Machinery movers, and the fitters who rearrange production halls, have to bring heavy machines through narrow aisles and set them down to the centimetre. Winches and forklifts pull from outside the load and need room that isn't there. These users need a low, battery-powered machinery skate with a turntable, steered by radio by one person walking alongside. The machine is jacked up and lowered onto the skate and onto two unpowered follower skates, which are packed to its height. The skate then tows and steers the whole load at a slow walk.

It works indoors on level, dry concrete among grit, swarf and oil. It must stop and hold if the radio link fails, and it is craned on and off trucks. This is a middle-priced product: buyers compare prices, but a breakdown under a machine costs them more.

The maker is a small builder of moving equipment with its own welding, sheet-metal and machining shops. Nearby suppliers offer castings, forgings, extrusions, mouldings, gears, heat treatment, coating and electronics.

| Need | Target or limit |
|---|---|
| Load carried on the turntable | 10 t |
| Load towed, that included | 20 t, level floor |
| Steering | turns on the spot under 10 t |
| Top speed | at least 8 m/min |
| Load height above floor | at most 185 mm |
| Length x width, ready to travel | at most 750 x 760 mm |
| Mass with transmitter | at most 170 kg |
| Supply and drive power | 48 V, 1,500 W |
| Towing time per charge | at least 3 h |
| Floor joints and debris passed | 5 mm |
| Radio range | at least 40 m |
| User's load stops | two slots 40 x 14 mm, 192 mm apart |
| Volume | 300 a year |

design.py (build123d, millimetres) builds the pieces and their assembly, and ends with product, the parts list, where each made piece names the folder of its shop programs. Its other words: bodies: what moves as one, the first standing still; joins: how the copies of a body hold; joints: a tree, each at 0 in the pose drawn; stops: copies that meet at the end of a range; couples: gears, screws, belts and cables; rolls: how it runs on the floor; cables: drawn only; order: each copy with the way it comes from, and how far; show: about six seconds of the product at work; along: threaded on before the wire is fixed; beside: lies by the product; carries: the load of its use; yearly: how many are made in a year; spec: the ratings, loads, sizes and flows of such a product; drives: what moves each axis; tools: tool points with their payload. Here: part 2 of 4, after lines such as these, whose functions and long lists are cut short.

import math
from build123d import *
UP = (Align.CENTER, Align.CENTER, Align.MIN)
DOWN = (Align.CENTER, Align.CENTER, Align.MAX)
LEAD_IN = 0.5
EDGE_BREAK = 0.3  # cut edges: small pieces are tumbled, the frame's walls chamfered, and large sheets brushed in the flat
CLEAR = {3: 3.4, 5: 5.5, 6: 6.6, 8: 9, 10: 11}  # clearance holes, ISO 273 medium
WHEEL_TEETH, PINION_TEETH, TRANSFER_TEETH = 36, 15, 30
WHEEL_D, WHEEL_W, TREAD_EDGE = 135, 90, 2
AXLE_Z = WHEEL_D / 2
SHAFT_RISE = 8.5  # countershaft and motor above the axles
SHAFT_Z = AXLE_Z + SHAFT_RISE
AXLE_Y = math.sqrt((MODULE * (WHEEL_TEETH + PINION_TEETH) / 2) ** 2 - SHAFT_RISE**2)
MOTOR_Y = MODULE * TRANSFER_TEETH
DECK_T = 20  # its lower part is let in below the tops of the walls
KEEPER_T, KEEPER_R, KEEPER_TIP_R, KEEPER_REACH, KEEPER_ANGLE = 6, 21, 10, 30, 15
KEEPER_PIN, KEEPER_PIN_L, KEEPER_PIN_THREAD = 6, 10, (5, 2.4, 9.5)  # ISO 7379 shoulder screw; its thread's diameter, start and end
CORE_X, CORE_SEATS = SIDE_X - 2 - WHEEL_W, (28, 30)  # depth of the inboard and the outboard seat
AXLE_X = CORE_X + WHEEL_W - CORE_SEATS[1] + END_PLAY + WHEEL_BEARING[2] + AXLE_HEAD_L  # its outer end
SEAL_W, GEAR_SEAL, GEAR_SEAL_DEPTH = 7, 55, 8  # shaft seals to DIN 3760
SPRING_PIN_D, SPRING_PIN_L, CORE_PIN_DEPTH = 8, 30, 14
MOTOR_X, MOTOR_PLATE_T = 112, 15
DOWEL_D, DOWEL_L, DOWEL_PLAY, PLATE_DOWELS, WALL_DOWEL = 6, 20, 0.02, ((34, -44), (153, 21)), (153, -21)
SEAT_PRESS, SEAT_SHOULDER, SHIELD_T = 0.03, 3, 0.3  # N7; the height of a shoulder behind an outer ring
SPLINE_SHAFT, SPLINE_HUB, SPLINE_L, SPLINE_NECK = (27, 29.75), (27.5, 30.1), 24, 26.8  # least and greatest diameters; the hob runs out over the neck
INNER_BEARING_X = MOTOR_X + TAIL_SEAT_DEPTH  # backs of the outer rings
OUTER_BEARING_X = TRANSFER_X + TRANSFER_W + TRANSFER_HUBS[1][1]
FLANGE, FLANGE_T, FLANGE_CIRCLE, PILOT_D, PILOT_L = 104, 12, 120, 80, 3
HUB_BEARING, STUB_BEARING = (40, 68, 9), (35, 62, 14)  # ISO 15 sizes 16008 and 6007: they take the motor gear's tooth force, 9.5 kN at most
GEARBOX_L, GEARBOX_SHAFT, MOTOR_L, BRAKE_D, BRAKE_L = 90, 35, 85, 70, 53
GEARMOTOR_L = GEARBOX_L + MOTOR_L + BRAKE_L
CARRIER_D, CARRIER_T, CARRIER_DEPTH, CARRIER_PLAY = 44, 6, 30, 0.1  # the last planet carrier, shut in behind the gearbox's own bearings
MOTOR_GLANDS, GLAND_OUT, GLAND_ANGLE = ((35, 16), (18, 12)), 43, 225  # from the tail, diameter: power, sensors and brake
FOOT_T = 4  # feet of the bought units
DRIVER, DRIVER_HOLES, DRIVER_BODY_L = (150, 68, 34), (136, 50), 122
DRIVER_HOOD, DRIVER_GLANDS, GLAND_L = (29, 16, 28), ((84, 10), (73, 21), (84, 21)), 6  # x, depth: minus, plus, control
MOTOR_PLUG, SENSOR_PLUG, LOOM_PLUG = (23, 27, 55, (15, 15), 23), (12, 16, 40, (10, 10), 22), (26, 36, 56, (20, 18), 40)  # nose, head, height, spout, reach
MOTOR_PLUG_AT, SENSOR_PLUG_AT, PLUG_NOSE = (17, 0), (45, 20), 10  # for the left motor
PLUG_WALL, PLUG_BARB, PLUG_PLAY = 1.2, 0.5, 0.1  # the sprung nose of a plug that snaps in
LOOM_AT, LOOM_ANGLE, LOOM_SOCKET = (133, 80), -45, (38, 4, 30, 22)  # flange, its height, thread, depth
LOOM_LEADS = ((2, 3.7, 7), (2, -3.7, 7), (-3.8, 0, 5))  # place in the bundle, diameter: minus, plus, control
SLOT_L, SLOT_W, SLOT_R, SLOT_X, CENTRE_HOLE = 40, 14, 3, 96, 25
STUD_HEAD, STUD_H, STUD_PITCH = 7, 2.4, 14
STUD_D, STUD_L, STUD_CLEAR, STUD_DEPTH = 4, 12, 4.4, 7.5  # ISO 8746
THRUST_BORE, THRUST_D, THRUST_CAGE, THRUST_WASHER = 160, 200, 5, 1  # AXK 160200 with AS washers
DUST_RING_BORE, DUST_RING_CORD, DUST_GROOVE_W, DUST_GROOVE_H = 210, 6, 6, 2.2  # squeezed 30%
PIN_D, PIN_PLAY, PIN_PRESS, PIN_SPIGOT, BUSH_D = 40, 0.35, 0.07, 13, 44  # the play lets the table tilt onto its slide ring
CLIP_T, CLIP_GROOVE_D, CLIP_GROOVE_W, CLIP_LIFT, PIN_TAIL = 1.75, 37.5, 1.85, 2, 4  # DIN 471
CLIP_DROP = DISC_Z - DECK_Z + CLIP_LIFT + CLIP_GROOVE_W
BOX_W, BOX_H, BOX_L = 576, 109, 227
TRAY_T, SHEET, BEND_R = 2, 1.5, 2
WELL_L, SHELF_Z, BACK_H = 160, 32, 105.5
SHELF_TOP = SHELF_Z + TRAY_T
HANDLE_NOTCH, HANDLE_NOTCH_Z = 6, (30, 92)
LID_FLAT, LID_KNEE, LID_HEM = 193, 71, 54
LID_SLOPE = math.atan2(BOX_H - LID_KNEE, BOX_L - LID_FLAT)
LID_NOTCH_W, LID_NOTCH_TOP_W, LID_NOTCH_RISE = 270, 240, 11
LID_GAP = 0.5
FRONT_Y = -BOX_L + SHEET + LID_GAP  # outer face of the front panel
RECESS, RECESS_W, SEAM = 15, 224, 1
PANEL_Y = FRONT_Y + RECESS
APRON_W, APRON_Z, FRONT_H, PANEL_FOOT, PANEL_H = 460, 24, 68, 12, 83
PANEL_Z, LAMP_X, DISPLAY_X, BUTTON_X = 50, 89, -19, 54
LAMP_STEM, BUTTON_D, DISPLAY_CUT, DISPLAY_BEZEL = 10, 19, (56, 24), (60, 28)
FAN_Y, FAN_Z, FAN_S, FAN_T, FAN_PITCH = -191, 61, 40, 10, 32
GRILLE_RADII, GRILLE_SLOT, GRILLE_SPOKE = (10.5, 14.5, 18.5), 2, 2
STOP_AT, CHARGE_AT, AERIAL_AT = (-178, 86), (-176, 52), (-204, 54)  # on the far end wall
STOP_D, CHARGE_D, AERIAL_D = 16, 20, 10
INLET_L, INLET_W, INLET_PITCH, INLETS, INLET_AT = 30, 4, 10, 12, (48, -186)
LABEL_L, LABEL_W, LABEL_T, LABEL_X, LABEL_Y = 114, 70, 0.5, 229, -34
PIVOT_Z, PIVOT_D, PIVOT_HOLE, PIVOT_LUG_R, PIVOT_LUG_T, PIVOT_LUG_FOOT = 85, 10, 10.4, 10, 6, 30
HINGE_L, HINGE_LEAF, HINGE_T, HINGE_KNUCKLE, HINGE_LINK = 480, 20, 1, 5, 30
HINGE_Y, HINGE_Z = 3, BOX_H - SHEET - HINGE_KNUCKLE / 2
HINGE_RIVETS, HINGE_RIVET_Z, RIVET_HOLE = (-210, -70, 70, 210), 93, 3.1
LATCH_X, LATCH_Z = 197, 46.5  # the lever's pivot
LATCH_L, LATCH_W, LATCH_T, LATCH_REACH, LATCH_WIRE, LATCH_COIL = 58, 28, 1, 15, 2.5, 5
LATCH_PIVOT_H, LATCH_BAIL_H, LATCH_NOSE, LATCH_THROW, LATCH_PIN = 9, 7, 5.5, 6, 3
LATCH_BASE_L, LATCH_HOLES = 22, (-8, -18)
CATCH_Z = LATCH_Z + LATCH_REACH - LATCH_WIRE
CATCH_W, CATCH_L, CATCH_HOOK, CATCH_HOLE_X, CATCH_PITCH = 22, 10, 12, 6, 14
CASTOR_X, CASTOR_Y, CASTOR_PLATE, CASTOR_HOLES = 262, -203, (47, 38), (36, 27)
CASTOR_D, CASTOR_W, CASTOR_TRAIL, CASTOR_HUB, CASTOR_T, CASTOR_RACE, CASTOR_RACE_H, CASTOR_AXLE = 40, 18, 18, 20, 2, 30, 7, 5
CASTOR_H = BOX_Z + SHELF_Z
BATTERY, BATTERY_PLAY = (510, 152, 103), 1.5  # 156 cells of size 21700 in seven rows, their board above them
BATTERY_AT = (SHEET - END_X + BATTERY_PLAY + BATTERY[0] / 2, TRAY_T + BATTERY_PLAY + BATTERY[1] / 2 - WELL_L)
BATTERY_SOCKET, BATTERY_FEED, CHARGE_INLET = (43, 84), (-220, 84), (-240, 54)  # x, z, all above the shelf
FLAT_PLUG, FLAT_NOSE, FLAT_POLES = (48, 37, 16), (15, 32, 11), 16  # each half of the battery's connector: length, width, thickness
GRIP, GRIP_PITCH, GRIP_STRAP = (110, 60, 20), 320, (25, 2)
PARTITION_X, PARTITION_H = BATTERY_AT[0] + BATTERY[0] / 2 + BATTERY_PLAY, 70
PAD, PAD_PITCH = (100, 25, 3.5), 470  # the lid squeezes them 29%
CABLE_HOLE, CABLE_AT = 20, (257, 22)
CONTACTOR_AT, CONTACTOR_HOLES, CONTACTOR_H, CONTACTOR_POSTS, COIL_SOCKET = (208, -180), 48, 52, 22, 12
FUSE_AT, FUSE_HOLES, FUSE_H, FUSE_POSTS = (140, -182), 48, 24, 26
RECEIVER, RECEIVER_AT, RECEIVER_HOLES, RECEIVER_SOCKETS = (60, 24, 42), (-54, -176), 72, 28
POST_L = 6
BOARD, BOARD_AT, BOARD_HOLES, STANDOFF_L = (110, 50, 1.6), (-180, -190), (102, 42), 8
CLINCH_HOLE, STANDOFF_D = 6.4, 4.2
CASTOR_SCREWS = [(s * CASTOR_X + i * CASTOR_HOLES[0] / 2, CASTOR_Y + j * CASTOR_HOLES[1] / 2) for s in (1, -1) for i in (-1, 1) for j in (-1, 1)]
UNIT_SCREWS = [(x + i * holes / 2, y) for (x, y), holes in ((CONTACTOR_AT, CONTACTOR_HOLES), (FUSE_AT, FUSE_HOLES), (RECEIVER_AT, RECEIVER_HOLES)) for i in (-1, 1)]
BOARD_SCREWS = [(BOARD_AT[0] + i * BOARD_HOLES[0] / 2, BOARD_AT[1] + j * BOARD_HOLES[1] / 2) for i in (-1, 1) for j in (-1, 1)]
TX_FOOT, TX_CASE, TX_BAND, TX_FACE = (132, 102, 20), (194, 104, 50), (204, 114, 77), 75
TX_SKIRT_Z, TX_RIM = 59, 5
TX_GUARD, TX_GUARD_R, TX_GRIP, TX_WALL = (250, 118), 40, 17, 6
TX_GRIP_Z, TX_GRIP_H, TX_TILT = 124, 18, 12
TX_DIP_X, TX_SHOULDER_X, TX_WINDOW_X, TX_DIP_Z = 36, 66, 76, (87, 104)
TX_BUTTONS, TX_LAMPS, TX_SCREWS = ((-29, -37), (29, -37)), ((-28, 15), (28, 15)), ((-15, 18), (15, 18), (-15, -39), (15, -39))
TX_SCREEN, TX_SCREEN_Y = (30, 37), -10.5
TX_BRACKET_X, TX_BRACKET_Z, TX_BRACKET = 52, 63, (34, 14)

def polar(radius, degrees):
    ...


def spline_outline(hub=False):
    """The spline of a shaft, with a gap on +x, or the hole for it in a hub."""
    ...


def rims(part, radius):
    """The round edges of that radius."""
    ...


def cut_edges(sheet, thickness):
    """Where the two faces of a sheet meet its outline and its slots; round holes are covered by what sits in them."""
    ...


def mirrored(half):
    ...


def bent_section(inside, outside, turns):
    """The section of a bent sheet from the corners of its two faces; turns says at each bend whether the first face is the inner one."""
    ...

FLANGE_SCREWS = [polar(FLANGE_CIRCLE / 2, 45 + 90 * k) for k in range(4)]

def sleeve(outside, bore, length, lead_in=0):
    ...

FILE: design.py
def make_centre_pin():
    with BuildPart() as pin:
        Cylinder((PIN_D - PIN_PLAY) / 2, CLIP_DROP + PIN_TAIL, align=DOWN)
        Cylinder((CENTRE_HOLE + PIN_PRESS) / 2, PIN_SPIGOT, align=UP)
        ends = pin.edges().filter_by(GeomType.CIRCLE).sort_by(Axis.Z)
        chamfer([ends[0], ends[-1]], 2 * LEAD_IN)
        with BuildSketch(Plane.XY.offset(-CLIP_DROP)):
            Circle(PIN_D / 2)
            Circle(CLIP_GROOVE_D / 2, mode=Mode.SUBTRACT)
        extrude(amount=CLIP_GROOVE_W, mode=Mode.SUBTRACT)
    return pin.part


def make_bush():
    with BuildPart() as bush:
        Cylinder((BUSH_D + PIN_PRESS) / 2, DECK_T, align=UP)
        Hole(PIN_D / 2)
        chamfer(bush.edges().filter_by(GeomType.CIRCLE), LEAD_IN)
    return bush.part


# ================= Battery box
# Corners of each bent sheet's two faces
TRAY_OUTSIDE = [(0, BACK_H), (0, 0), (-WELL_L, 0), (-WELL_L, SHELF_Z), (FRONT_Y + SHEET, SHELF_Z)]
TRAY_INSIDE = [(-TRAY_T, BACK_H), (-TRAY_T, TRAY_T), (TRAY_T - WELL_L, TRAY_T), (TRAY_T - WELL_L, SHELF_TOP), (FRONT_Y + SHEET, SHELF_TOP)]
LID_OUTSIDE = [(HINGE_Y, BOX_H), (-LID_FLAT, BOX_H), (-BOX_L, LID_KNEE), (-BOX_L, LID_HEM)]
LID_INSIDE = [(HINGE_Y, BOX_H - SHEET), (SHEET * math.tan(LID_SLOPE / 2) - LID_FLAT, BOX_H - SHEET),
              (SHEET - BOX_L, LID_KNEE - SHEET * math.tan(math.pi / 4 - LID_SLOPE / 2)), (SHEET - BOX_L, LID_HEM)]
CHEEK = SHEET * math.tan(math.pi / 8)
CHEEK_END = (RECESS_W / 2 + RECESS, FRONT_Y)
FRONT_OUTSIDE = mirrored([CHEEK_END, (RECESS_W / 2, PANEL_Y)])
FRONT_INSIDE = mirrored([tuple(v + polar(SHEET, 45)[0] for v in CHEEK_END), (RECESS_W / 2 + CHEEK, PANEL_Y + SHEET)])
WING_X = FRONT_INSIDE[-1][0] + SEAM


def make_tray(brushed=True):
    with BuildPart() as tray:
        with BuildSketch(Plane.YZ):
            add(bent_section(TRAY_INSIDE, TRAY_OUTSIDE, (True, True, False)))
        extrude(amount=BOX_W / 2, both=True)
        with BuildSketch(Plane.XY.offset(SHELF_Z)):
            Polygon(*FRONT_INSIDE, align=None)  # the shelf follows the front panel
            with Locations(INLET_AT), GridLocations(INLET_PITCH, 0, INLETS, 1):  # air inlet
                SlotOverall(INLET_L, INLET_W, rotation=90)
            with Locations(*CASTOR_SCREWS, *UNIT_SCREWS):
                Circle(CLINCH_HOLE / 2)
            with Locations(*BOARD_SCREWS):
                Circle(STANDOFF_D / 2)
        extrude(amount=TRAY_T, dir=(0, 0, 1), mode=Mode.SUBTRACT)
        with BuildSketch(Plane.XZ):
            with Locations(CABLE_AT):
                Circle(CABLE_HOLE / 2)
            with Locations(*[(x, HINGE_RIVET_Z) for x in HINGE_RIVETS]):
                Circle(RIVET_HOLE / 2)
            with Locations(*[(s * BOX_W / 2, sum(HANDLE_NOTCH_Z) / 2) for s in (-1, 1)]):  # finger room at the pivot pins
                RectangleRounded(2 * HANDLE_NOTCH, HANDLE_NOTCH_Z[1] - HANDLE_NOTCH_Z[0], 3)
        extrude(amount=TRAY_T, mode=Mode.SUBTRACT)
        if brushed:
            chamfer(cut_edges(tray.part, TRAY_T), EDGE_BREAK)
    return tray.part


def make_lid(brushed=True):
    slope = Plane((0, -BOX_L, LID_KNEE), x_dir=(1, 0, 0), z_dir=(0, -math.sin(LID_SLOPE), math.cos(LID_SLOPE)))
    with BuildPart() as lid:
        with BuildSketch(Plane.YZ):
            add(bent_section(LID_INSIDE, LID_OUTSIDE, (True, True)))
        extrude(amount=BOX_W / 2, both=True)
        with BuildSketch(slope):  # the notch over the panel
            Polygon(*mirrored([(LID_NOTCH_TOP_W / 2, LID_NOTCH_RISE), (LID_NOTCH_W / 2, BEND_R), (LID_NOTCH_W / 2, -LID_KNEE)]), align=None)
        extrude(amount=LID_KNEE, both=True, mode=Mode.SUBTRACT)
        with BuildSketch(Plane.XZ.offset(BOX_L)):
            with Locations(*[(s * LATCH_X + j * CATCH_PITCH / 2, CATCH_Z + CATCH_HOLE_X) for s in (-1, 1) for j in (-1, 1)]):
                Circle(RIVET_HOLE / 2)
        extrude(amount=-SHEET, mode=Mode.SUBTRACT)
        if brushed:
            chamfer(cut_edges(lid.part, SHEET), EDGE_BREAK)
    return lid.part


def make_front_panel(brushed=True):
    """The recessed middle of the front, with a cheek at each end."""
    cheek_l = RECESS * math.sqrt(2)
    with BuildPart() as panel:
        with BuildSketch(Plane.XY.offset(PANEL_FOOT)):
            add(bent_section(FRONT_INSIDE, FRONT_OUTSIDE, (False, False)))
        extrude(amount=PANEL_H - PANEL_FOOT, dir=(0, 0, 1))
        with BuildSketch(Plane.XZ.offset(-PANEL_Y)):
            with Locations((-LAMP_X, PANEL_Z), (LAMP_X, PANEL_Z)):
                Circle((LAMP_STEM + 0.4) / 2)
            with Locations((BUTTON_X, PANEL_Z)):
                Circle((BUTTON_D + 0.4) / 2)
            with Locations((DISPLAY_X, PANEL_Z)):
                Rectangle(DISPLAY_CUT[0] + 0.3, DISPLAY_CUT[1] + 0.3)
        extrude(amount=-SHEET, mode=Mode.SUBTRACT)
        for s in (-1, 1):  # along each cheek the top edge falls under the lid's slope, and the bottom edge rises
            with BuildSketch(Plane((s * RECESS_W / 2, PANEL_Y, 0), x_dir=(s, -1, 0), z_dir=(-1, -s, 0))):
                Polygon((BEND_R, PANEL_H), (cheek_l, LID_KNEE), (cheek_l, PANEL_H), align=None)
                Polygon((BEND_R, PANEL_FOOT), (cheek_l, PANEL_FOOT), (cheek_l, APRON_Z), align=None)
            extrude(amount=2 * SHEET, both=True, mode=Mode.SUBTRACT)
        if brushed:
            chamfer(cut_edges(panel.part, SHEET), EDGE_BREAK)
    return panel.part


def make_front_wing():
    """Carries a latch; a seam parts it from the cheek. The left one is the right one turned over."""
    with BuildPart() as wing:
        with BuildSketch():
            Polygon((WING_X, APRON_Z), (APRON_W / 2, APRON_Z), (APRON_W / 2, SHELF_Z), (BOX_W / 2, SHELF_Z), (BOX_W / 2, FRONT_H), (WING_X, FRONT_H), align=None)
            with Locations(*[(LATCH_X, LATCH_Z + at) for at in LATCH_HOLES]):
                Circle(RIVET_HOLE / 2, mode=Mode.SUBTRACT)
            with Locations((LATCH_X, FRONT_H)):  # clear of the catch's rivets
                RectangleRounded(CATCH_W, 2 * (FRONT_H - CATCH_Z - 1), 3, mode=Mode.SUBTRACT)
        extrude(amount=SHEET)
    return wing.part


def box_end_outline():
    with BuildSketch(mode=Mode.PRIVATE) as outline:
        front = FRONT_Y + SHEET
        knee = LID_INSIDE[2][1] + (front - LID_INSIDE[2][0]) * math.tan(LID_SLOPE) - LID_GAP
        ridge = (LID_INSIDE[1][0] + LID_GAP, BOX_H - SHEET)
        back = [(-HINGE_KNUCKLE, BOX_H - SHEET), (-TRAY_T, BACK_H - 1)]
        Polygon(*TRAY_INSIDE[1:4], (front, SHELF_TOP), (front, knee), ridge, *back, align=None)
        for corner, radius in ((TRAY_INSIDE[1], BEND_R), (TRAY_INSIDE[2], BEND_R), (TRAY_INSIDE[3], BEND_R + TRAY_T), (ridge, BEND_R)):
            fillet(outline.vertices().sort_by_distance((*corner, 0))[0], radius)
    return outline.sketch


FAN_STUDS = [(FAN_Y + i * FAN_PITCH / 2, FAN_Z + j * FAN_PITCH / 2) for i in (-1, 1) for j in (-1, 1)]


def make_fan_wall(brushed=True):
    with BuildSketch() as grille:
        for radius in GRILLE_RADII[::-1]:
            Circle(radius + GRILLE_SLOT / 2)
            Circle(radius - GRILLE_SLOT / 2, mode=Mode.SUBTRACT)
        for turn in (0, 90):
            Rectangle(FAN_S, GRILLE_SPOKE, rotation=turn, mode=Mode.SUBTRACT)
    with BuildPart() as wall:
        with BuildSketch():
            add(box_end_outline())
            with Locations((FAN_Y, FAN_Z)):
                add(grille.sketch, mode=Mode.SUBTRACT)
            with Locations(*FAN_STUDS):  # flush studs
                Circle(3 / 2, mode=Mode.SUBTRACT)
        extrude(amount=SHEET, dir=(0, 0, 1))
        if brushed:
            chamfer(cut_edges(wall.part, SHEET), EDGE_BREAK)
    return wall.part


def make_socket_wall(brushed=True):
    with BuildPart() as wall:
        with BuildSketch():
            add(box_end_outline())
            for at, diameter in ((STOP_AT, STOP_D), (CHARGE_AT, CHARGE_D), (AERIAL_AT, AERIAL_D)):
                with Locations(at):
                    Circle((diameter + 0.4) / 2, mode=Mode.SUBTRACT)
        extrude(amount=SHEET, dir=(0, 0, 1))
        if brushed:
            chamfer(cut_edges(wall.part, SHEET), EDGE_BREAK)
    return wall.part


def make_partition():
    """Stops the battery, and leaves a duct for the leads to the frame."""
    with BuildPart() as wall:
        with BuildSketch() as outline:
            with Locations((-WELL_L / 2, TRAY_T)):
                Rectangle(WELL_L - 2 * TRAY_T, PARTITION_H, align=(Align.CENTER, Align.MIN))
            fillet(outline.vertices(), BEND_R)
        extrude(amount=SHEET)
    return wall.part


def make_foam_pad():
    with BuildPart() as pad:
        Box(*PAD, align=UP)
    return pad.part


def make_label_plate():
    with BuildPart() as label:
        with BuildSketch():
            RectangleRounded(LABEL_L, LABEL_W, 2)
        extrude(amount=LABEL_T)
    return label.part


def make_control_board():
    with BuildPart() as board:
        Box(*BOARD, align=UP)
        with GridLocations(*BOARD_HOLES, 2, 2):
            Hole(3.2 / 2)
    return board.part


# ================= Bought: drive parts
def make_gearmotor():
    """Planetary gearbox, brushless motor and spring-applied brake; the flange face is z = 0."""
    with BuildPart() as unit:
        with BuildSketch():
            RectangleRounded(FLANGE, FLANGE, 8)
            with Locations(*FLANGE_SCREWS):
                Circle(CLEAR[8] / 2, mode=Mode.SUBTRACT)
        extrude(amount=-FLANGE_T)
        Cylinder((PILOT_D - 0.04) / 2, PILOT_L, align=UP)
        chamfer(unit.edges().group_by(Axis.Z)[-1], LEAD_IN)
        with Locations((0, 0, -FLANGE_T)):
            Cylinder(FLANGE / 2, GEARBOX_L + MOTOR_L - FLANGE_T, align=DOWN)
        with Locations((0, 0, -GEARBOX_L - MOTOR_L / 2)), PolarLocations(FLANGE / 2, 24):  # cooling grooves
            Box(6, 5, MOTOR_L - 20, mode=Mode.SUBTRACT)
        with Locations((0, 0, -GEARBOX_L - MOTOR_L)):
            Cylinder(BRAKE_D / 2, BRAKE_L, align=DOWN)
        fillet(unit.edges().group_by(Axis.Z)[0], 2)
        for at, diameter in MOTOR_GLANDS:  # flying leads
            with Locations(Plane((0, 0, at - GEARMOTOR_L), z_dir=(*polar(1, GLAND_ANGLE), 0))):
                Cylinder(diameter / 2, GLAND_OUT, align=UP)
        with Locations((0, 0, PILOT_L)):
            Cylinder(HUB_BEARING[1] / 2 - SEAT_SHOULDER, 1, align=DOWN, mode=Mode.SUBTRACT)  # the seal lies sunk
            Cylinder((GEARBOX_SHAFT + CARRIER_PLAY) / 2, PILOT_L + CARRIER_DEPTH, align=DOWN, mode=Mode.SUBTRACT)
        with Locations((0, 0, -CARRIER_DEPTH - CARRIER_T / 2)):
            Cylinder((CARRIER_D + CARRIER_PLAY) / 2, CARRIER_T + CARRIER_PLAY, mode=Mode.SUBTRACT)
    return unit.part


def make_gearmotor_shaft():
    shoulder = PILOT_L - 1
    with BuildPart() as shaft:
        with Locations((0, 0, shoulder)):
            Cylinder(GEARBOX_SHAFT / 2, shoulder + CARRIER_DEPTH, align=DOWN)
        with Locations((0, 0, -CARRIER_DEPTH)):
            Cylinder(CARRIER_D / 2, CARRIER_T, align=DOWN)
        with BuildSketch(Plane.XY.offset(shoulder)):
            add(spline_outline())
        extrude(amount=SPLINE_L, dir=(0, 0, 1))
    return shaft.part


def ball_track(bore, outside, width, play=0):
    """The balls of a deep groove bearing, as one ring."""
    return Pos(0, 0, width / 2) * Torus((bore + outside) / 4, 0.115 * (outside - bore) + play, mode=Mode.PRIVATE)


def make_ball_inner(bore, outside, width):
    with BuildPart() as ring:
        add(sleeve(bore + 0.3 * (outside - bore), bore, width, LEAD_IN))
        add(ball_track(bore, outside, width))
    return ring.part


def make_ball_outer(bore, outside, width):
    """With its two shields."""
    with BuildPart() as ring:
        add(sleeve(outside, outside - 0.3 * (outside - bore), width, LEAD_IN))
        shield = sleeve(outside - 2, bore + 0.3 * (outside - bore) + 0.2, LEAD_IN)
        with Locations((0, 0, LEAD_IN), (0, 0, width - 2 * LEAD_IN)):
            add(shield)
        add(ball_track(bore, outside, width, 0.03), mode=Mode.SUBTRACT)
    return ring.part


def raceway(mouth, cup, z):
    """Radius of a taper bearing's outer raceway, z from the back of the outer ring."""
    return mouth / 2 - (cup - z) * math.tan(math.radians(14))


def make_inner_ring(bore, outside, width, cup, cone, small_face, mouth):
    """With its rollers and cage as one cone; its back is at z = width."""
    front, nose, rib = width - cone, small_face / 2, bore / 2 + 6
    with BuildPart() as ring:
        with BuildSketch(Plane.XZ):
            Polygon((bore / 2, front), (nose, front), (nose, front + 1), (raceway(mouth, cup, front + 1), front + 1), (raceway(mouth, cup, cup), cup),
                    (raceway(mouth, cup, cup) - 1, width - 1.5), (rib, width - 1.5), (rib, width), (bore / 2, width), align=None)
        revolve(axis=Axis.Z)
        chamfer(rims(ring, bore / 2), LEAD_IN)
    return ring.part


def make_outer_ring(bore, outside, width, cup, cone, small_face, mouth):
    with BuildPart() as ring:
        Cylinder(outside / 2, cup, align=UP)
        chamfer(ring.edges().group_by(Axis.Z)[0], LEAD_IN)
        Cone(raceway(mouth, cup, 0) + 0.05, raceway(mouth, cup, cup) + 0.05, cup, align=UP, mode=Mode.SUBTRACT)
    return ring.part


def make_shield(bore, outside, width, cup, *_):
    """Clamped on the back of the inner ring; its rim runs at the face of the outer ring."""
    rim = outside / 2 - 0.8
    with BuildPart() as shield:
        with BuildSketch(Plane.XZ):
            Polygon((bore / 2, width), (rim - SHIELD_T, width), (rim - SHIELD_T, cup + 0.1), (rim, cup + 0.1), (rim, width + SHIELD_T), (bore / 2, width + SHIELD_T), align=None)
        revolve(axis=Axis.Z)
    return shield.part


def make_shaft_seal(bore, outside):
    """Its lips are drawn as they sit on the shaft; the open side is up."""
    shaft, rim = bore / 2, outside / 2 + 0.1  # the rubber coat is oversize for its bore
    with BuildPart() as seal:
        with BuildSketch(Plane.XZ):
            Polygon((shaft, 0), (rim, 0), (rim, SEAL_W - 0.7), (rim - 0.5, SEAL_W), (rim - 2, SEAL_W), (rim - 2, 2), (shaft + 2.5, 2), (shaft + 2.5, SEAL_W - 0.5),
                    (shaft + 1.5, SEAL_W - 0.5), (shaft, SEAL_W - 2), (shaft + 1.4, 2), (shaft, 0.7), align=None)
        revolve(axis=Axis.Z)
    return seal.part


def make_thrust_cage():
    with BuildPart() as cage:
        with Locations((0, 0, THRUST_CAGE / 2)):
            Cylinder(THRUST_D / 2, THRUST_CAGE - 1)
        Hole(THRUST_BORE / 2)
        with Locations((0, 0, THRUST_CAGE / 2)), PolarLocations((THRUST_D + THRUST_BORE) / 4, 48):
            Cylinder(THRUST_CAGE / 2, 14, rotation=(0, 90, 0))
    return cage.part


def make_circlip():
    inner, lug, band, gap = CLIP_GROOVE_D / 2, 6, 4.4, 5.6
    with BuildPart() as ring:
        with BuildSketch():
            with Locations((0, 0.2 * band)):
                Circle(inner + 0.8 * band)
            Rectangle(gap + 10, inner + lug, align=(Align.CENTER, Align.MAX))
            Circle(inner + lug, mode=Mode.INTERSECT)
            Circle(inner, mode=Mode.SUBTRACT)
            Rectangle(gap, inner + 2 * lug, align=(Align.CENTER, Align.MAX), mode=Mode.SUBTRACT)
            with Locations((-5.3, -21.6), (5.3, -21.6)):
                Circle(1.25, mode=Mode.SUBTRACT)
        extrude(amount=CLIP_T)
    return ring.part


def make_dust_ring():
    return sleeve(DUST_RING_BORE + 2 * DUST_RING_CORD, DUST_RING_BORE, DUST_RING_CORD)


def make_spring_pin():
    with BuildPart() as pin:
        Cylinder(SPRING_PIN_D / 2, SPRING_PIN_L, align=UP)
        chamfer(pin.edges().filter_by(GeomType.CIRCLE), LEAD_IN)
        Hole(SPRING_PIN_D / 2 - 1.5)
        Box(SPRING_PIN_D, 0.6, SPRING_PIN_L, align=(Align.MIN, Align.CENTER, Align.MIN), mode=Mode.SUBTRACT)
    return pin.part


def make_r_clip():
    wire, length = 2, 41
    grip, loop, bend, y = (PIVOT_D + wire) / 2 + 0.05, 2.4 * wire, 2 * wire, 3.2 * wire
    x = math.sqrt((grip + bend) ** 2 - y**2)
    back = -x - math.sqrt((bend + loop) ** 2 - (y - loop) ** 2)
    f, g = loop / (loop + bend), grip / (grip + bend)
    tip = length + back - loop - wire / 2
    with BuildPart() as clip:
        with BuildLine() as path:
            Line((tip, 0), (back, 0))
            a = TangentArc((back, 0), (back + f * (-x - back), loop + f * (y - loop)), tangent=(-1, 0))
            b = TangentArc(a @ 1, (-g * x, g * y), tangent=a % 1)
            c = TangentArc(b @ 1, (g * x, g * y), tangent=b % 1)
            TangentArc(c @ 1, (x + 0.77 * bend, y - 0.64 * bend), tangent=c % 1)
        with BuildSketch(Plane((tip, 0, 0), z_dir=(-1, 0, 0))):
            Circle(wire / 2)
        sweep(path=path.line)
    return clip.part


# ================= Bought: fasteners
def shank(d, length):
    with BuildPart(mode=Mode.PRIVATE) as rod:
        Cylinder(d / 2, length, align=DOWN)
        chamfer(rod.edges().group_by(Axis.Z)[0], 0.1 * d)
    return rod.part


def socket(across, top, depth):
    with BuildPart(mode=Mode.PRIVATE) as hexagon:
        with BuildSketch(Plane.XY.offset(top)):
            RegularPolygon(across / 2, 6, major_radius=False)
        extrude(amount=-depth)
    return hexagon.part


def make_cap_screw(d, length):  # ISO 4762
    head, key = {3: (5.5, 2.5), 5: (8.5, 4), 8: (13, 6), 10: (16, 8)}[d]
    with BuildPart() as screw:
        Cylinder(head / 2, d, align=UP)
        chamfer(screw.edges().group_by(Axis.Z)[-1], 0.1 * d)
        add(shank(d, length))
        add(socket(key, d, 0.55 * d), mode=Mode.SUBTRACT)
    return screw.part


def make_button_screw(d, length):  # ISO 7380
    head, key, high = {5: (9.5, 3, 2.75), 6: (10.5, 4, 3.3)}[d]
    with BuildPart() as screw:
        with BuildSketch(Plane.XZ):
            with BuildLine():
                Polyline((0.62 * key, high), (0, high), (0, 0), (head / 2, 0), (head / 2, 0.15 * high))
                RadiusArc((0.62 * key, high), (head / 2, 0.15 * high), 0.6 * head)
            make_face()
        revolve(axis=Axis.Z)
        add(shank(d, length))
        add(socket(key, high, 0.6 * high), mode=Mode.SUBTRACT)
    return screw.part


def make_countersunk_screw(d, length):  # ISO 10642
    with BuildPart() as screw:
        Cone(d / 2, 1.12 * d, 0.62 * d, align=DOWN)
        add(shank(d, length))
        add(socket(0.625 * d, 0, 0.4 * d), mode=Mode.SUBTRACT)
    return screw.part


def make_shoulder_screw():  # ISO 7379; its shoulder seats on z = 0
    d, neck_l, length = KEEPER_PIN_THREAD
    head, high, key, neck = 10, 4.5, 3, 3.86
    with BuildPart() as screw:
        with Locations((0, 0, KEEPER_PIN_L)):
            Cylinder(head / 2, high, align=UP)
        chamfer(screw.edges().group_by(Axis.Z)[-1], 0.04 * head)
        Cylinder(KEEPER_PIN / 2, KEEPER_PIN_L, align=UP)
        Cylinder(neck / 2, neck_l, align=DOWN)
        with Locations((0, 0, -neck_l)):
            add(shank(d, length - neck_l))
        add(socket(key, KEEPER_PIN_L + high, 0.55 * high), mode=Mode.SUBTRACT)
    return screw.part


def make_stud():  # ISO 8746
    with BuildPart() as stud:
        with BuildSketch(Plane.XZ):
            with BuildLine():
                Polyline((0, STUD_H), (0, 0), (STUD_HEAD / 2, 0))
                TangentArc((0, STUD_H), (STUD_HEAD / 2, 0), tangent=(1, 0))
            make_face()
        revolve(axis=Axis.Z)
        add(shank(STUD_D, STUD_L))
    return stud.part


def make_dowel():  # ISO 2338
    with BuildPart() as dowel:
        Cylinder(DOWEL_D / 2, DOWEL_L, align=UP)
        chamfer(dowel.edges().filter_by(GeomType.CIRCLE), LEAD_IN)
    return dowel.part


def make_nut(d, across, high):
    with BuildPart() as nut:
        add(socket(across, high, high))
        Hole(d / 2)
    return nut.part


def make_clinch_nut():
    with BuildPart() as nut:
        Cylinder(8.7 / 2, 2, align=UP)
        Cylinder(CLINCH_HOLE / 2, 0.9, align=DOWN)
        Hole(5 / 2)
    return nut.part


def make_fan_stud():
    with BuildPart() as stud:
        add(shank(3, 16), rotation=(180, 0, 0))
    return stud.part


def make_rivet(grip):
    with BuildPart() as rivet:
        with BuildSketch(Plane.XZ):
            with BuildLine():
                Polyline((2.6, 0), (1.5, 0), (1.5, -grip), (2.6, -grip))
                RadiusArc((2.6, -grip), (0, -grip - 1.8), 2.8)
                Line((0, -grip - 1.8), (0, 1.8))
                RadiusArc((0, 1.8), (2.6, 0), 2.8)
            make_face()
        revolve(axis=Axis.Z)
    return rivet.part


def make_grommet():
    with BuildPart() as grommet:
        with Locations((0, 0, 1), (0, 0, -TRAY_T - 1)):
            Cylinder(CABLE_HOLE / 2 + 2.5, 2)
        fillet(grommet.edges().filter_by(GeomType.CIRCLE), 0.8)
        Cylinder(CABLE_HOLE / 2 + 0.2, TRAY_T, align=DOWN)  # squeezed into its hole, which closes it on the leads
        for x, y, diameter in LOOM_LEADS:
            with Locations((x, y)):
                Hole(diameter / 2)
    return grommet.part


# ================= Bought: castors, latches, hinge
CASTOR_CROWN, CASTOR_AXLE_Z = -CASTOR_T - CASTOR_RACE_H, CASTOR_D / 2 - CASTOR_H
CASTOR_WHEEL_AT = Location((0, CASTOR_TRAIL, CASTOR_AXLE_Z), (0, 90, 0))

def make_castor_plate():
    with BuildPart() as plate:
        with BuildSketch():
            RectangleRounded(*CASTOR_PLATE, 4)
            with GridLocations(*CASTOR_HOLES, 2, 2):
                Circle(CLEAR[5] / 2, mode=Mode.SUBTRACT)
        extrude(amount=-CASTOR_T)
        with Locations((0, 0, -CASTOR_T)):
            Cone(0.46 * CASTOR_RACE, 0.36 * CASTOR_RACE, CASTOR_RACE_H / 2 - 0.1, align=DOWN)  # upper ball race
            Cylinder(3.5, CASTOR_RACE_H + CASTOR_T + 0.2, align=DOWN)  # king pin
        with Locations((0, 0, CASTOR_CROWN - CASTOR_T - 0.1)):
            Cylinder(5, 1.5, align=DOWN)
    return plate.part


def make_castor_fork():
    with BuildPart() as fork:
        with BuildSketch(Plane.XZ):
            with Locations((0, CASTOR_CROWN - CASTOR_H)):
                RectangleRounded(CASTOR_HUB + 2 * CASTOR_T, 2 * CASTOR_H, 2.5 * CASTOR_T)
                RectangleRounded(CASTOR_HUB, 2 * CASTOR_H - 2 * CASTOR_T, 1.5 * CASTOR_T, mode=Mode.SUBTRACT)
        extrude(amount=CASTOR_D, both=True)
        with BuildSketch(Plane.YZ) as leg:
            Polygon((-CASTOR_RACE / 2, CASTOR_CROWN), (-CASTOR_RACE / 2, CASTOR_CROWN - 6), (CASTOR_TRAIL - 4, CASTOR_AXLE_Z - 7),
                    (CASTOR_TRAIL + 8, CASTOR_AXLE_Z - 7), (CASTOR_RACE / 2 + 2, CASTOR_CROWN), align=None)
            fillet(leg.vertices().group_by(Axis.Y)[0], 6)
        extrude(amount=CASTOR_D, both=True, mode=Mode.INTERSECT)
        with Locations((0, 0, CASTOR_CROWN)):
            Cone(CASTOR_RACE / 2, 0.46 * CASTOR_RACE, CASTOR_RACE_H / 2, align=UP)  # lower ball race
            Cylinder(3.55, 2 * CASTOR_RACE_H, mode=Mode.SUBTRACT)
        with Locations(CASTOR_WHEEL_AT):
            Cylinder(CASTOR_AXLE / 2, CASTOR_HUB + 2 * CASTOR_T)
            with Locations((0, 0, -CASTOR_HUB / 2 - CASTOR_T - 0.5), (0, 0, CASTOR_HUB / 2 + CASTOR_T + 0.5)):
                Cylinder(4, 1)  # the axle is riveted
    return fork.part


def make_castor_wheel():
    with BuildPart() as wheel:
        Cylinder(CASTOR_D / 2, CASTOR_W)
        fillet(wheel.edges().filter_by(GeomType.CIRCLE), 4)
        with Locations((0, 0, -CASTOR_W / 2), (0, 0, CASTOR_W / 2)):
            Cylinder(0.34 * CASTOR_D, 4, mode=Mode.SUBTRACT)
        Cylinder(CASTOR_AXLE + 1.5, CASTOR_HUB - 0.4)
        Hole(CASTOR_AXLE / 2 + 0.05)
    return wheel.part


LEVER_W, TAB_W = LATCH_W - LATCH_WIRE - LATCH_COIL - 0.5, 26
LATCH_PIVOT = Location((0, 0, LATCH_PIVOT_H), (90, 0, 0))


def make_latch_base():
    wide, ear = LEVER_W - 2 * LATCH_T - 0.3, LATCH_NOSE - LATCH_T - 0.3
    with BuildPart() as base:
        with Locations(((ear - LATCH_BASE_L) / 2, 0)):
            Box(LATCH_BASE_L + ear, wide, LATCH_T, align=UP)
        fillet(base.edges().filter_by(Axis.Z).group_by(Axis.X)[0], 3)
        with BuildSketch(Plane.XZ):  # two ears carry the pivot
            with Locations((0, LATCH_PIVOT_H)):
                Circle(ear)
            Rectangle(2 * ear, LATCH_PIVOT_H, align=(Align.CENTER, Align.MIN))
        extrude(amount=wide / 2, both=True)
        with Locations((0, 0, LATCH_T)):
            Box(3 * ear, wide - 2 * LATCH_T, 2 * LATCH_PIVOT_H, align=UP, mode=Mode.SUBTRACT)
        with Locations(*[(x, 0) for x in LATCH_HOLES]):
            Hole(RIVET_HOLE / 2)
        with Locations(LATCH_PIVOT):
            Cylinder(LATCH_PIN / 2, LEVER_W + 1.4)
            with Locations((0, 0, -LEVER_W / 2 - 0.4), (0, 0, LEVER_W / 2 + 0.4)):
                Cylinder(0.8 * LATCH_PIN, 0.6)
    return base.part


def make_latch_lever():
    top, tail = LATCH_PIVOT_H + LATCH_NOSE, LATCH_REACH - LATCH_L
    with BuildPart() as lever:
        with BuildSketch(Plane.XZ):
            with Locations((0, LATCH_PIVOT_H)):
                Circle(LATCH_NOSE)
            Polygon((0, top), (0.6 * tail, top), (0.6 * tail, top - 7), (-2 * LATCH_THROW, top - 2 * LATCH_NOSE), (0, top - 2 * LATCH_NOSE), align=None)
        extrude(amount=LEVER_W / 2, both=True)
        with Locations((0, 0, top - LATCH_T)):
            Box(2 * LATCH_L, LEVER_W - 2 * LATCH_T, top, align=DOWN, mode=Mode.SUBTRACT)
        Box(LATCH_L, LEVER_W - 2 * LATCH_T, top, align=(Align.MIN, Align.CENTER, Align.MIN), mode=Mode.SUBTRACT)
        with BuildSketch(Plane.XZ):  # the finger tab steps in and flares out again
            upper = [(0.55 * tail, top), (0.6 * tail, top), (0.68 * tail, top - 2), (tail, top + 1)]
            Polygon(*upper, *[(x, z - LATCH_T) for x, z in upper[::-1]], align=None)
        extrude(amount=TAB_W / 2, both=True)
        fillet(lever.edges().filter_by(Axis.Z).group_by(Axis.X)[0], 3)
        with Locations(LATCH_PIVOT):
            Hole(LATCH_PIN / 2 + 0.05)
        with Locations(Location((-LATCH_THROW, 0, LATCH_BAIL_H), (90, 0, 0))):
            Hole(LATCH_WIRE / 2 + 0.05)
    return lever.part


def make_latch_bail():
    y, back, front = (LATCH_W - LATCH_WIRE) / 2, -LATCH_THROW - 2 * LATCH_WIRE, LATCH_REACH - LATCH_WIRE / 2
    with BuildPart() as bail:
        with BuildLine(Plane.XY.offset(LATCH_BAIL_H)) as path:
            FilletPolyline((back, -y), (front, -y), (front, y), (back, y), radius=1.3 * LATCH_WIRE)
        with BuildSketch(Plane((back, -y, LATCH_BAIL_H), z_dir=(1, 0, 0))):
            Circle(LATCH_WIRE / 2)
        sweep(path=path.line)
        with Locations(Location((-LATCH_THROW, 0, LATCH_BAIL_H), (90, 0, 0))):
            Cylinder(LATCH_WIRE / 2 - 0.05, 2 * y)  # cross pin through the lever
        with Locations((1, 0, LATCH_BAIL_H)), GridLocations(2, 2 * y, 5, 2):  # a coil spring in each leg
            Cylinder(LATCH_COIL / 2, 1.4, rotation=(0, 90, 0))
    return bail.part


def make_latch_catch():
    top = LATCH_BAIL_H - SHEET - LID_GAP + 0.75 * LATCH_WIRE
    with BuildPart() as catch:
        with BuildSketch():
            with Locations((CATCH_L / 2 - LATCH_T / 2, 0)):
                RectangleRounded(CATCH_L + LATCH_T, CATCH_W, 2)
            with Locations((CATCH_HOLE_X, -CATCH_PITCH / 2), (CATCH_HOLE_X, CATCH_PITCH / 2)):
                Circle(RIVET_HOLE / 2, mode=Mode.SUBTRACT)
        extrude(amount=LATCH_T)
        with BuildSketch(Plane.XZ):  # the hook leans over the bail
            Polygon((0, 0), (0, top), (1, top + 1.5), (0.2, top + 2), (-LATCH_T, top + 0.3), (-LATCH_T, 0), align=None)
        extrude(amount=CATCH_HOOK / 2, both=True)
    return catch.part


def hinge_leaf(first, leaf):
    """A piano hinge along x: every other knuckle, from the first, on a leaf."""
    links = [(k + 0.5) * HINGE_LINK - HINGE_L / 2 for k in range(round(HINGE_L / HINGE_LINK))]
    with BuildPart(mode=Mode.PRIVATE) as half:
        with BuildSketch(Plane.YZ):
            Polygon(*leaf, align=None)
            Circle(HINGE_KNUCKLE / 2)
        extrude(amount=HINGE_L / 2, both=True)
        with Locations(*[Location((x, 0, 0), (0, 90, 0)) for x in links[1 - first::2]]):
            Cylinder(HINGE_KNUCKLE / 2 + 0.3, HINGE_LINK + 0.4, mode=Mode.SUBTRACT)
    return half.part


def make_hinge_wall_leaf():
    with BuildPart() as leaf:
        add(hinge_leaf(0, [(-HINGE_Y, -HINGE_LEAF), (HINGE_T - HINGE_Y, -HINGE_LEAF), (HINGE_T - HINGE_Y, -4), (0, -2), (-1.5, -1.5), (-HINGE_Y, -3.5)]))
        Cylinder(1.25, HINGE_L, rotation=(0, 90, 0))  # the pin
        with Locations(*[Location((x, 0, HINGE_RIVET_Z - HINGE_Z), (90, 0, 0)) for x in HINGE_RIVETS]):
            Hole(RIVET_HOLE / 2)
    return leaf.part


def make_hinge_lid_leaf():
    top = HINGE_KNUCKLE / 2
    with BuildPart() as leaf:
        add(hinge_leaf(1, [(0, top), (-HINGE_LEAF, top), (-HINGE_LEAF, top - HINGE_T), (0, top - HINGE_T)]))
        Cylinder(1.3, HINGE_L, rotation=(0, 90, 0), mode=Mode.SUBTRACT)
    return leaf.part


# ================= Bought: electrics; panel parts seat on z = 0 and face +z
def flat_nose(play=0):
    """Reaches along -x, with a detent ridge on each flat side."""
    length, width, thick = (size + 2 * play for size in FLAT_NOSE)
    with BuildPart(mode=Mode.PRIVATE) as nose:
        Box(length, width, thick, align=(Align.MAX, Align.CENTER, Align.CENTER))
        with Locations(*[Location((3 - FLAT_NOSE[0], 0, s * (FLAT_NOSE[2] / 2 - PLUG_BARB)), (90, 0, 0)) for s in (-1, 1)]):
            Cylinder(2 * PLUG_BARB + play, width / 2)
    return nose.part


def make_battery_plug():
    """The free half of a flat two-pole connector; its leads leave along x."""
    with BuildPart() as plug:
        Box(FLAT_PLUG[0] - FLAT_NOSE[0], *FLAT_PLUG[1:], align=(Align.MIN, Align.CENTER, Align.CENTER))
        fillet(plug.edges().filter_by(Axis.X), 2)
        add(flat_nose())
        Box(FLAT_NOSE[0], FLAT_NOSE[1], FLAT_NOSE[2] - 2 * PLUG_WALL, align=(Align.MAX, Align.CENTER, Align.CENTER), mode=Mode.SUBTRACT)
    return plug.part


def make_battery():
    front = Plane((-BATTERY_AT[0], -BATTERY[1] / 2, -TRAY_T), x_dir=(1, 0, 0), z_dir=(0, -1, 0))
    with BuildPart() as pack:
        Box(*BATTERY, align=UP)
        fillet(pack.edges(), 3)
        with Locations((0, 0, BATTERY[2])), GridLocations(GRIP_PITCH, 0, 2, 1):  # two webbing handles, each across a finger well
            Box(*GRIP, align=DOWN, mode=Mode.SUBTRACT)
            Box(GRIP[0], *GRIP_STRAP, align=DOWN)
        with Locations(front):
            with Locations((*BATTERY_SOCKET, FLAT_PLUG[2] / 2)):  # the fixed half of the main connector
                Box(*FLAT_PLUG, align=(Align.MAX, Align.CENTER, Align.CENTER))
                add(flat_nose(PLUG_PLAY), mode=Mode.SUBTRACT)
            with Locations(BATTERY_FEED):  # keyed sockets of two sizes
                Box(12, 6, 1, align=UP)
            with Locations(CHARGE_INLET):
                Box(16, 8, 1, align=UP)
    return pack.part


def make_driver():
    length, width, height = DRIVER
    with BuildPart() as driver:
        with BuildSketch():
            RectangleRounded(length, width, 4)
            with GridLocations(*DRIVER_HOLES, 2, 2):
                Circle(CLEAR[5] / 2, mode=Mode.SUBTRACT)
        extrude(amount=FOOT_T)
        Box(DRIVER_BODY_L, width, height, align=UP)
        with Locations((DRIVER_BODY_L / 2, 0)):  # the hood over its terminals, with a gland for each lead
            Box(*DRIVER_HOOD, align=(Align.MIN, Align.MAX, Align.MIN))
        with Locations(*[Location((x, 0, z), (-90, 0, 0)) for x, z in DRIVER_GLANDS]):
            Cylinder(5, GLAND_L, align=UP)
        for (x, y), (diameter, *_) in ((MOTOR_PLUG_AT, MOTOR_PLUG), (SENSOR_PLUG_AT, SENSOR_PLUG)):
            with Locations((x, -y, height), (-x, y, height)):
                Hole(diameter / 2, PLUG_NOSE + 2)
    return driver.part


def make_elbow_plug(coupling, head, high, spout, reach):
    """A keyed plug whose leads leave along x."""
    with BuildPart() as plug:
        Cylinder(head / 2, high, align=UP)
        fillet(plug.edges().group_by(Axis.Z)[-1], 1)
        add(shank(coupling, PLUG_NOSE))
        with BuildSketch(Plane.YZ):
            with Locations((0, high - spout[1] / 2 - 1)):
                RectangleRounded(*spout, 0.4 * spout[1])
        extrude(amount=reach)
    return plug.part


def make_loom_plug():
    """Pushed in until the fingers of its nose snap into the socket, so no ring has to be turned in the cup."""
    r = LOOM_PLUG[0] / 2
    with BuildPart() as plug:
        add(make_elbow_plug(*LOOM_PLUG))
        Cylinder(r, PLUG_NOSE, align=DOWN)
        chamfer(plug.edges().group_by(Axis.Z)[0], LEAD_IN)
        with Locations((0, 0, 4 - PLUG_NOSE)):
            Torus(r - PLUG_BARB, 2 * PLUG_BARB)
        Cylinder(r - PLUG_WALL, PLUG_NOSE, align=DOWN, mode=Mode.SUBTRACT)
        with PolarLocations(r, 6):
            Box(4 * PLUG_WALL, 2 * PLUG_WALL, PLUG_NOSE, align=DOWN, mode=Mode.SUBTRACT)
    return plug.part


def make_loom_socket():
    r = LOOM_PLUG[0] / 2
    with BuildPart() as body:
        add(panel_part(*LOOM_SOCKET))
        with Locations((0, 0, LOOM_SOCKET[1])):
            Hole(r + PLUG_PLAY, PLUG_NOSE + 2)
            with Locations((0, 0, 4 - PLUG_NOSE)):
                Torus(r - PLUG_BARB, 2 * PLUG_BARB + PLUG_PLAY, mode=Mode.SUBTRACT)
    return body.part


def footed(holes, width):
    with BuildPart(mode=Mode.PRIVATE) as foot:
        with BuildSketch():
            RectangleRounded(width, holes + 12, 4)
            with Locations((0, -holes / 2), (0, holes / 2)):
                Circle(CLEAR[5] / 2, mode=Mode.SUBTRACT)
        extrude(amount=FOOT_T)
    return foot.part


def make_contactor():
    with BuildPart() as contactor:
        add(footed(CONTACTOR_HOLES, 36))
        Cylinder(17.5, CONTACTOR_H, align=UP)
        with Locations((0, -CONTACTOR_POSTS / 2, CONTACTOR_H), (0, CONTACTOR_POSTS / 2, CONTACTOR_H)):
            Cylinder(5, POST_L, align=UP)
        with Locations((COIL_SOCKET, 0, CONTACTOR_H)):
            Box(6, 8, POST_L, align=UP)  # socket of the coil and the mirror contact
    return contactor.part


def make_fuse():
    with BuildPart() as fuse:
        add(footed(FUSE_HOLES, 24))
        Box(22, FUSE_POSTS + 10, FUSE_H, align=UP)
        with Locations((0, -FUSE_POSTS / 2, FUSE_H), (0, FUSE_POSTS / 2, FUSE_H)):
            Cylinder(4.5, POST_L, align=UP)
    return fuse.part


def make_receiver():
    with BuildPart() as receiver:
        Box(*RECEIVER, align=UP)
        fillet(receiver.edges().filter_by(Axis.Z), 3)
        add(footed(RECEIVER_HOLES, 20), rotation=(0, 0, 90))
        with Locations((0, 0, RECEIVER[2])), GridLocations(RECEIVER_SOCKETS, 0, 2, 1):  # sockets of the board's lead and the aerial
            Box(10, 8, POST_L, align=UP)
    return receiver.part


def panel_part(head, high, thread, deep):
    with BuildPart(mode=Mode.PRIVATE) as body:
        Cylinder(head / 2, high, align=UP)
        fillet(body.edges().group_by(Axis.Z)[-1], min(1.5, high / 2))
        Cylinder(thread / 2, deep, align=DOWN)
    return body.part


def make_lamp():
    with BuildPart() as lamp:
        add(panel_part(22, 11, LAMP_STEM, 18))
        with Locations((0, 0, 11)):
            Cylinder(8.5, 3, align=DOWN, mode=Mode.SUBTRACT)
    return lamp.part


def make_lamp_lens():
    with BuildPart() as lens:
        with Locations((0, 0, 8)):
            Cylinder(8.5, 5, align=UP)
        fillet(lens.edges().group_by(Axis.Z)[-1], 1.9)
    return lens.part


def make_power_button():
    with BuildPart() as button:
        add(panel_part(22, 2, BUTTON_D, 24))
        with Locations((0, 0, 2)):
            Cylinder(7.5, 8, align=DOWN, mode=Mode.SUBTRACT)
    return button.part


def make_power_button_cap():
    with BuildPart() as cap:
        with Locations((0, 0, 2)):
            Cylinder(7.45, 8, align=DOWN)
        chamfer(cap.edges().group_by(Axis.Z)[-1], 0.8)
        with Locations((0, 0, 2)):  # the light ring
            Torus(4.5, 0.4, mode=Mode.SUBTRACT)
    return cap.part


DISPLAY_WINDOW, DISPLAY_DEEP, DISPLAY_KEY_PITCH = (36, 11), 18, 14


def make_display():
    with BuildPart() as display:
        with BuildSketch():
            RectangleRounded(*DISPLAY_BEZEL, 1.5)
        extrude(amount=2)
        Box(*DISPLAY_CUT, DISPLAY_DEEP, align=DOWN)
        with Locations((0, 0, 2)):
            Box(DISPLAY_BEZEL[0] - 6, DISPLAY_BEZEL[1] - 6, 0.5, align=DOWN, mode=Mode.SUBTRACT)
            with Locations((0, 2, 0)):
                Box(*DISPLAY_WINDOW, 2, align=DOWN, mode=Mode.SUBTRACT)
        with Locations((0, -7.5, 1.5)), GridLocations(DISPLAY_KEY_PITCH, 0, 2, 1):  # two membrane keys
            Cylinder(2, 0.4, align=UP)
        for s in (-1, 1):  # snap arms
            edge = DISPLAY_CUT[0] / 2
            with BuildSketch(Plane.XZ):
                Polygon((s * edge, -SHEET), (s * (edge + 0.7), -SHEET), (s * edge, -8), align=None)
            extrude(amount=4, both=True)
    return display.part


def make_display_window():
    with BuildPart() as window:
        with Locations((0, 2)):
            Box(*DISPLAY_WINDOW, 1.5, align=UP)
    return window.part


def make_stop_button():
    with BuildPart() as body:
        add(panel_part(20, 5, STOP_D, 28))
        with Locations((0, 0, 5)):
            Cylinder(6.55, 10, align=DOWN, mode=Mode.SUBTRACT)
    return body.part


def make_stop_button_head():
    with BuildPart() as head:
        with Locations((0, 0, 10)):
            Cylinder(15, 12, align=UP)
        fillet(head.edges().group_by(Axis.Z)[-1], 6)
        Cylinder(6.5, 10, align=UP)
    return head.part


def make_charge_socket():
    with BuildPart() as body:
        add(panel_part(24, 8, CHARGE_D, 12))
        with Locations((0, 0, 8)):
            Cylinder(8.5, 10, align=DOWN, mode=Mode.SUBTRACT)
            with Locations((0, 8.5)):
                Box(2.2, 1.6, 8, align=DOWN, mode=Mode.SUBTRACT)  # keyway
        with Locations((-5, 0, -2), (5, 0, -2)):
            Cylinder(1.25, 7, align=UP)
    return body.part


def make_aerial():
    with BuildPart() as aerial:
        add(panel_part(24, 12, AERIAL_D, 12))
    return aerial.part


def make_fan_frame():
    with BuildPart() as frame:
        with BuildSketch():
            RectangleRounded(FAN_S, FAN_S, 3.4)
            Circle(18.7, mode=Mode.SUBTRACT)
            with GridLocations(FAN_PITCH, FAN_PITCH, 2, 2):
                Circle(1.75, mode=Mode.SUBTRACT)
        extrude(amount=FAN_T)
        Cylinder(10.5, 2, align=UP)
        with PolarLocations(14.5, 4):
            Box(10, 2, 2, align=UP)
        Cylinder(1.5, FAN_T - 2, align=UP)
    return frame.part


def make_fan_rotor():
    with BuildPart() as rotor:
        with Locations((0, 0, 6)):
            with PolarLocations(13.5, 7):
                Box(8, 8, 0.8, rotation=(40, 0, 0))
            Cylinder(10.5, 7.6)
        Cylinder(1.55, FAN_T - 2, align=UP, mode=Mode.SUBTRACT)
    return rotor.part


# ================= Bought: the transmitter
def make_transmitter_case():
    with BuildPart() as case:
        with BuildSketch(Plane.XY.offset(TX_FOOT[2])):
            RectangleRounded(TX_CASE[0] - 3, TX_CASE[1] - 2, 12)
        with BuildSketch(Plane.XY.offset(TX_CASE[2])):
            RectangleRounded(*TX_CASE[:2], 13)
        loft()
        with BuildSketch():  # battery well
            RectangleRounded(TX_FOOT[0] - 2, TX_FOOT[1] - 2, 5)
        with BuildSketch(Plane.XY.offset(TX_FOOT[2])):
            RectangleRounded(*TX_FOOT[:2], 5)
        loft()
        fillet(case.edges().group_by(Axis.Z)[0], 2)
    return case.part


def make_transmitter_guard():
    length, width = TX_GUARD
    top = Plane((0, 0, TX_GRIP_Z), x_dir=(1, 0, 0), z_dir=(0, -math.sin(math.radians(TX_TILT)), math.cos(math.radians(TX_TILT))))
    with BuildPart(mode=Mode.PRIVATE) as rail:
        with BuildSketch(Plane.XY.offset(TX_BAND[2] - 8)):
            RectangleRounded(length, width, TX_GUARD_R)
            RectangleRounded(length - 2 * TX_GRIP, width - 2 * TX_WALL, TX_GUARD_R - 14, mode=Mode.SUBTRACT)
        extrude(amount=TX_GRIP_Z)
        split(bisect_by=top, keep=Keep.BOTTOM)
        for s, dip in zip((-1, 1), TX_DIP_Z):
            crest = TX_GRIP_Z + s * width / 2 * math.tan(math.radians(TX_TILT))
            with BuildSketch(Plane.XZ):  # the long walls dip between the grips
                with BuildLine():
                    for side in (-1, 1):
                        Spline((side * TX_DIP_X, dip), (side * TX_SHOULDER_X, crest + 2), tangents=((side, 0), (side, 0.3)))
                    Line((-TX_DIP_X, dip), (TX_DIP_X, dip))
                    Polyline((-TX_SHOULDER_X, crest + 2), (-TX_SHOULDER_X, crest + 20), (TX_SHOULDER_X, crest + 20), (TX_SHOULDER_X, crest + 2))
                make_face()
            extrude(amount=width, dir=(0, s, 0), mode=Mode.SUBTRACT)
        fillet([e for e in rail.edges() if min(v.Z for v in e.vertices()) > TX_BAND[2] and not (e.geom_type == GeomType.LINE and abs((e % 0).X) < 0.01 and e.length < 2 * TX_WALL) and abs((e % 0.5).Z) < 0.99], 2.4)
        with BuildPart(mode=Mode.PRIVATE) as window:  # hand windows under the grips
            with BuildSketch(Plane.XY.offset(TX_BAND[2] - 8)):
                with Locations((-TX_WINDOW_X - length / 2, 0), (TX_WINDOW_X + length / 2, 0)):
                    Rectangle(length, 2 * width)
            extrude(amount=TX_GRIP_Z)
            split(bisect_by=top.offset(-TX_GRIP_H), keep=Keep.BOTTOM)
            fillet(window.edges().filter_by(lambda e: abs(abs(e.center().X) - TX_WINDOW_X) < 0.01 and abs((e % 0).Y) > 0.9 and e.center().Z > TX_BAND[2]), 9)
        add(window.part, mode=Mode.SUBTRACT)
        with Locations(top.offset(-TX_GRIP_H - 6)), GridLocations(length - 2 * TX_GRIP, 17, 2, 4):  # finger hollows
            Cylinder(10, 3 * TX_GRIP, rotation=(0, 90, 0), mode=Mode.SUBTRACT)
        with Locations(top), Locations((TX_GRIP / 2 - length / 2, 0), (length / 2 - TX_GRIP / 2, 0)), GridLocations(3.5, 0, 3, 1):  # grip ribs
            Cylinder(1, 46, rotation=(90, 0, 0))
    with BuildPart() as guard:
        with BuildSketch(Plane.XY.offset(TX_SKIRT_Z)):
            RectangleRounded(*TX_BAND[:2], 18)
        extrude(amount=TX_BAND[2] - TX_SKIRT_Z)
        fillet(guard.edges().filter_by(Plane.XY), 2.4)
        with BuildSketch(Plane.XY.offset(TX_CASE[2])):
            RectangleRounded(TX_CASE[0] + 2, TX_CASE[1] + 2, 14)
        extrude(amount=TX_SKIRT_Z - TX_CASE[2])
        with Locations((-TX_BRACKET_X, 0, TX_CASE[2] + 3), (TX_BRACKET_X, 0, TX_CASE[2] + 3)):  # pads for the strap brackets
            Box(TX_BRACKET[0] + 4, width, TX_BAND[2] - TX_CASE[2] - 6, align=UP)
        add(rail.part)
        with BuildSketch(Plane.XY.offset(TX_FACE - 2)):
            RectangleRounded(TX_BAND[0] - 2 * TX_RIM, width - 2 * TX_WALL - 1, 14)
        extrude(amount=TX_BAND[2] - TX_FACE + 2, mode=Mode.SUBTRACT)
    return guard.part


def cross_recess(across, top):
    with BuildPart(mode=Mode.PRIVATE) as cross:
        with Locations((0, 0, top)), PolarLocations(0, 2, angular_range=180):
            Box(across, across / 4, across / 4, align=DOWN)
    return cross.part


def make_transmitter_face():
    with BuildPart() as face:
        with BuildSketch():
            RectangleRounded(TX_BAND[0] - 2 * TX_RIM, TX_GUARD[1] - 2 * TX_WALL - 1, 14)
        extrude(amount=-2)
        with Locations(*TX_SCREWS):
            Cylinder(2.6, 1, align=UP)
            add(cross_recess(3, 1), mode=Mode.SUBTRACT)
    return face.part


def turned(*profile):
    """A round part from its half outline (radius, height), closed along the axis."""
    with BuildPart() as part:
        with BuildSketch(Plane.XZ):
            Polygon((0, profile[0][1]), *profile, (0, profile[-1][1]), align=None)
        revolve(axis=Axis.Z)
    return part.part


def make_transmitter_stick():
    with BuildPart() as stick:
        add(turned((26, 0), (26, 3), (25, 4), (20, 4), (19.5, 1), (8, 1), (4, 9), (4.5, 16), (6, 20), (6, 36.5), (4.5, 38)))
        for radius, z in ((16.5, 2), (12.5, 3), (8.5, 4.5)):  # folds of the boot
            with Locations((0, 0, z)):
                Torus(radius, 1.6)
                Cylinder(radius, z, align=DOWN)
        with Locations((0, 0, 4)), PolarLocations(23, 4, start_angle=30):  # sunk screws
            Cylinder(1.9, 1, align=DOWN, mode=Mode.SUBTRACT)
            Cylinder(1.5, 1, align=DOWN)
            add(cross_recess(2, 0), mode=Mode.SUBTRACT)
        with Locations(*[(0, 0, z) for z in range(22, 34, 3)]):  # grip rings
            Torus(6, 0.4, mode=Mode.SUBTRACT)
        with Locations((0, 0, 38)):
            Hole(1, 1)
    return stick.part


def make_transmitter_knob():
    with BuildPart() as knob:
        add(turned((7.5, 0), (7.5, 3), (5.5, 4), (5, 17)))
        with Locations((0, 0, 5)), PolarLocations(6.6, 6):  # flutes
            Cylinder(1.8, 12, align=UP, mode=Mode.SUBTRACT)
    return knob.part


def make_transmitter_dial():
    with BuildPart() as dial:
        add(turned((7.5, 0), (7.5, 18), (6.5, 19)))
        with Locations((0, 0, 2)), PolarLocations(7.5, 20):
            Box(0.8, 0.8, 15, align=UP, mode=Mode.SUBTRACT)
    return dial.part


def make_transmitter_toggle():
    with BuildPart() as toggle:
        add(socket(16, 3, 3))
        add(turned((2, 3), (2, 14), (2.7, 25)))
        with Locations((0, 0, 25)):
            Sphere(2.8)
    return toggle.part


def make_transmitter_boot():
    with BuildPart() as boot:
        add(turned((7, 3), (7, 6), (5, 7), (4.5, 11), (3, 13)))
        Hole(2)
    return boot.part


def make_transmitter_stop():
    with BuildPart() as head:
        add(turned((12.5, 9), (12.5, 15), (15, 16), (15, 25)))
        fillet(head.edges().group_by(Axis.Z)[-1], 4)
    return head.part


def make_transmitter_bracket():
    """A belt loop: a plate on two screws, with a slotted ledge; z points away from the guard."""
    length, high = TX_BRACKET
    with BuildPart() as bracket:
        with BuildSketch():
            RectangleRounded(length, high, 3)
        extrude(amount=1.5)
        with BuildSketch(Plane.XZ.offset(-high / 2)):
            with Locations((0, 4)):
                RectangleRounded(length, 8, 2)
                SlotOverall(length - 7, 3, mode=Mode.SUBTRACT)
        extrude(amount=1.5)
        with Locations((-10, -2, 1.5), (10, -2, 1.5)):
            Cylinder(2.8, 2.5, align=UP)
            add(cross_recess(3.4, 2.5), mode=Mode.SUBTRACT)
    return bracket.part


def make_transmitter_screen():
    with BuildPart() as screen:
        Box(*TX_SCREEN, 0.5, align=UP)
    return screen.part


# ================= Places
def outboard(x, y, z, turn=0):
    """Local z along +x, local x along +y, then turned about z."""
    return Plane((x, y, z), x_dir=(0, 1, 0), z_dir=(1, 0, 0)).location * Rot(0, 0, turn)


def inboard(x, y, z):
    return Plane((x, y, z), x_dir=(0, -1, 0), z_dir=(-1, 0, 0)).location


def forward(x, y, z):
    """Local z along -y, local x along +x."""
    return Plane((x, y, z), x_dir=(1, 0, 0), z_dir=(0, -1, 0)).location


def meshing(teeth, turn, other_teeth, bearing):
    """The turn of a gear that lies at that bearing from one with the given turn."""
    return bearing + 180 - (180 - teeth * (bearing - turn)) / other_teeth


FLIP = Rot(180, 0, 0)
SIDES = (Location(), Rot(0, 0, 180))  # right, left
SHAFT_TURN = -90
MOTOR_TURN = meshing(TRANSFER_TEETH, SHAFT_TURN, TRANSFER_TEETH, 0)
WHEELS = [side * outboard(CORE_X, y, AXLE_Z, meshing(PINION_TEETH, SHAFT_TURN, WHEEL_TEETH, math.degrees(math.atan2(-SHAFT_RISE, y))))
          for side in SIDES for y in (-AXLE_Y, AXLE_Y)]
AXLES = [side * outboard(AXLE_X, y, AXLE_Z, turn) for side in SIDES for y, turn in ((-AXLE_Y, KEEPER_ANGLE), (AXLE_Y, 180 - KEEPER_ANGLE))]
SHAFTS = [side * outboard(0, 0, SHAFT_Z, SHAFT_TURN) for side in SIDES]
MOTOR_SHAFTS = [side * outboard(0, MOTOR_Y, SHAFT_Z, MOTOR_TURN) for side in SIDES]
UNITS = [side * outboard(0, 0, SHAFT_Z) for side in SIDES]
MOTORS = [side * outboard(MOTOR_X, MOTOR_Y, SHAFT_Z) for side in SIDES]
# Both pairs of taper bearings stand back to back: the inboard one, then the outboard one
WHEEL_BEARINGS = [wheel * seat for wheel in WHEELS for seat in (Pos(0, 0, CORE_SEATS[0]) * FLIP, Pos(0, 0, WHEEL_W - CORE_SEATS[1]))]
TAIL_BEARINGS, SHAFT_BEARINGS = ([shaft * seat for shaft in SHAFTS] for seat in (Pos(0, 0, INNER_BEARING_X) * FLIP, Pos(0, 0, OUTER_BEARING_X)))
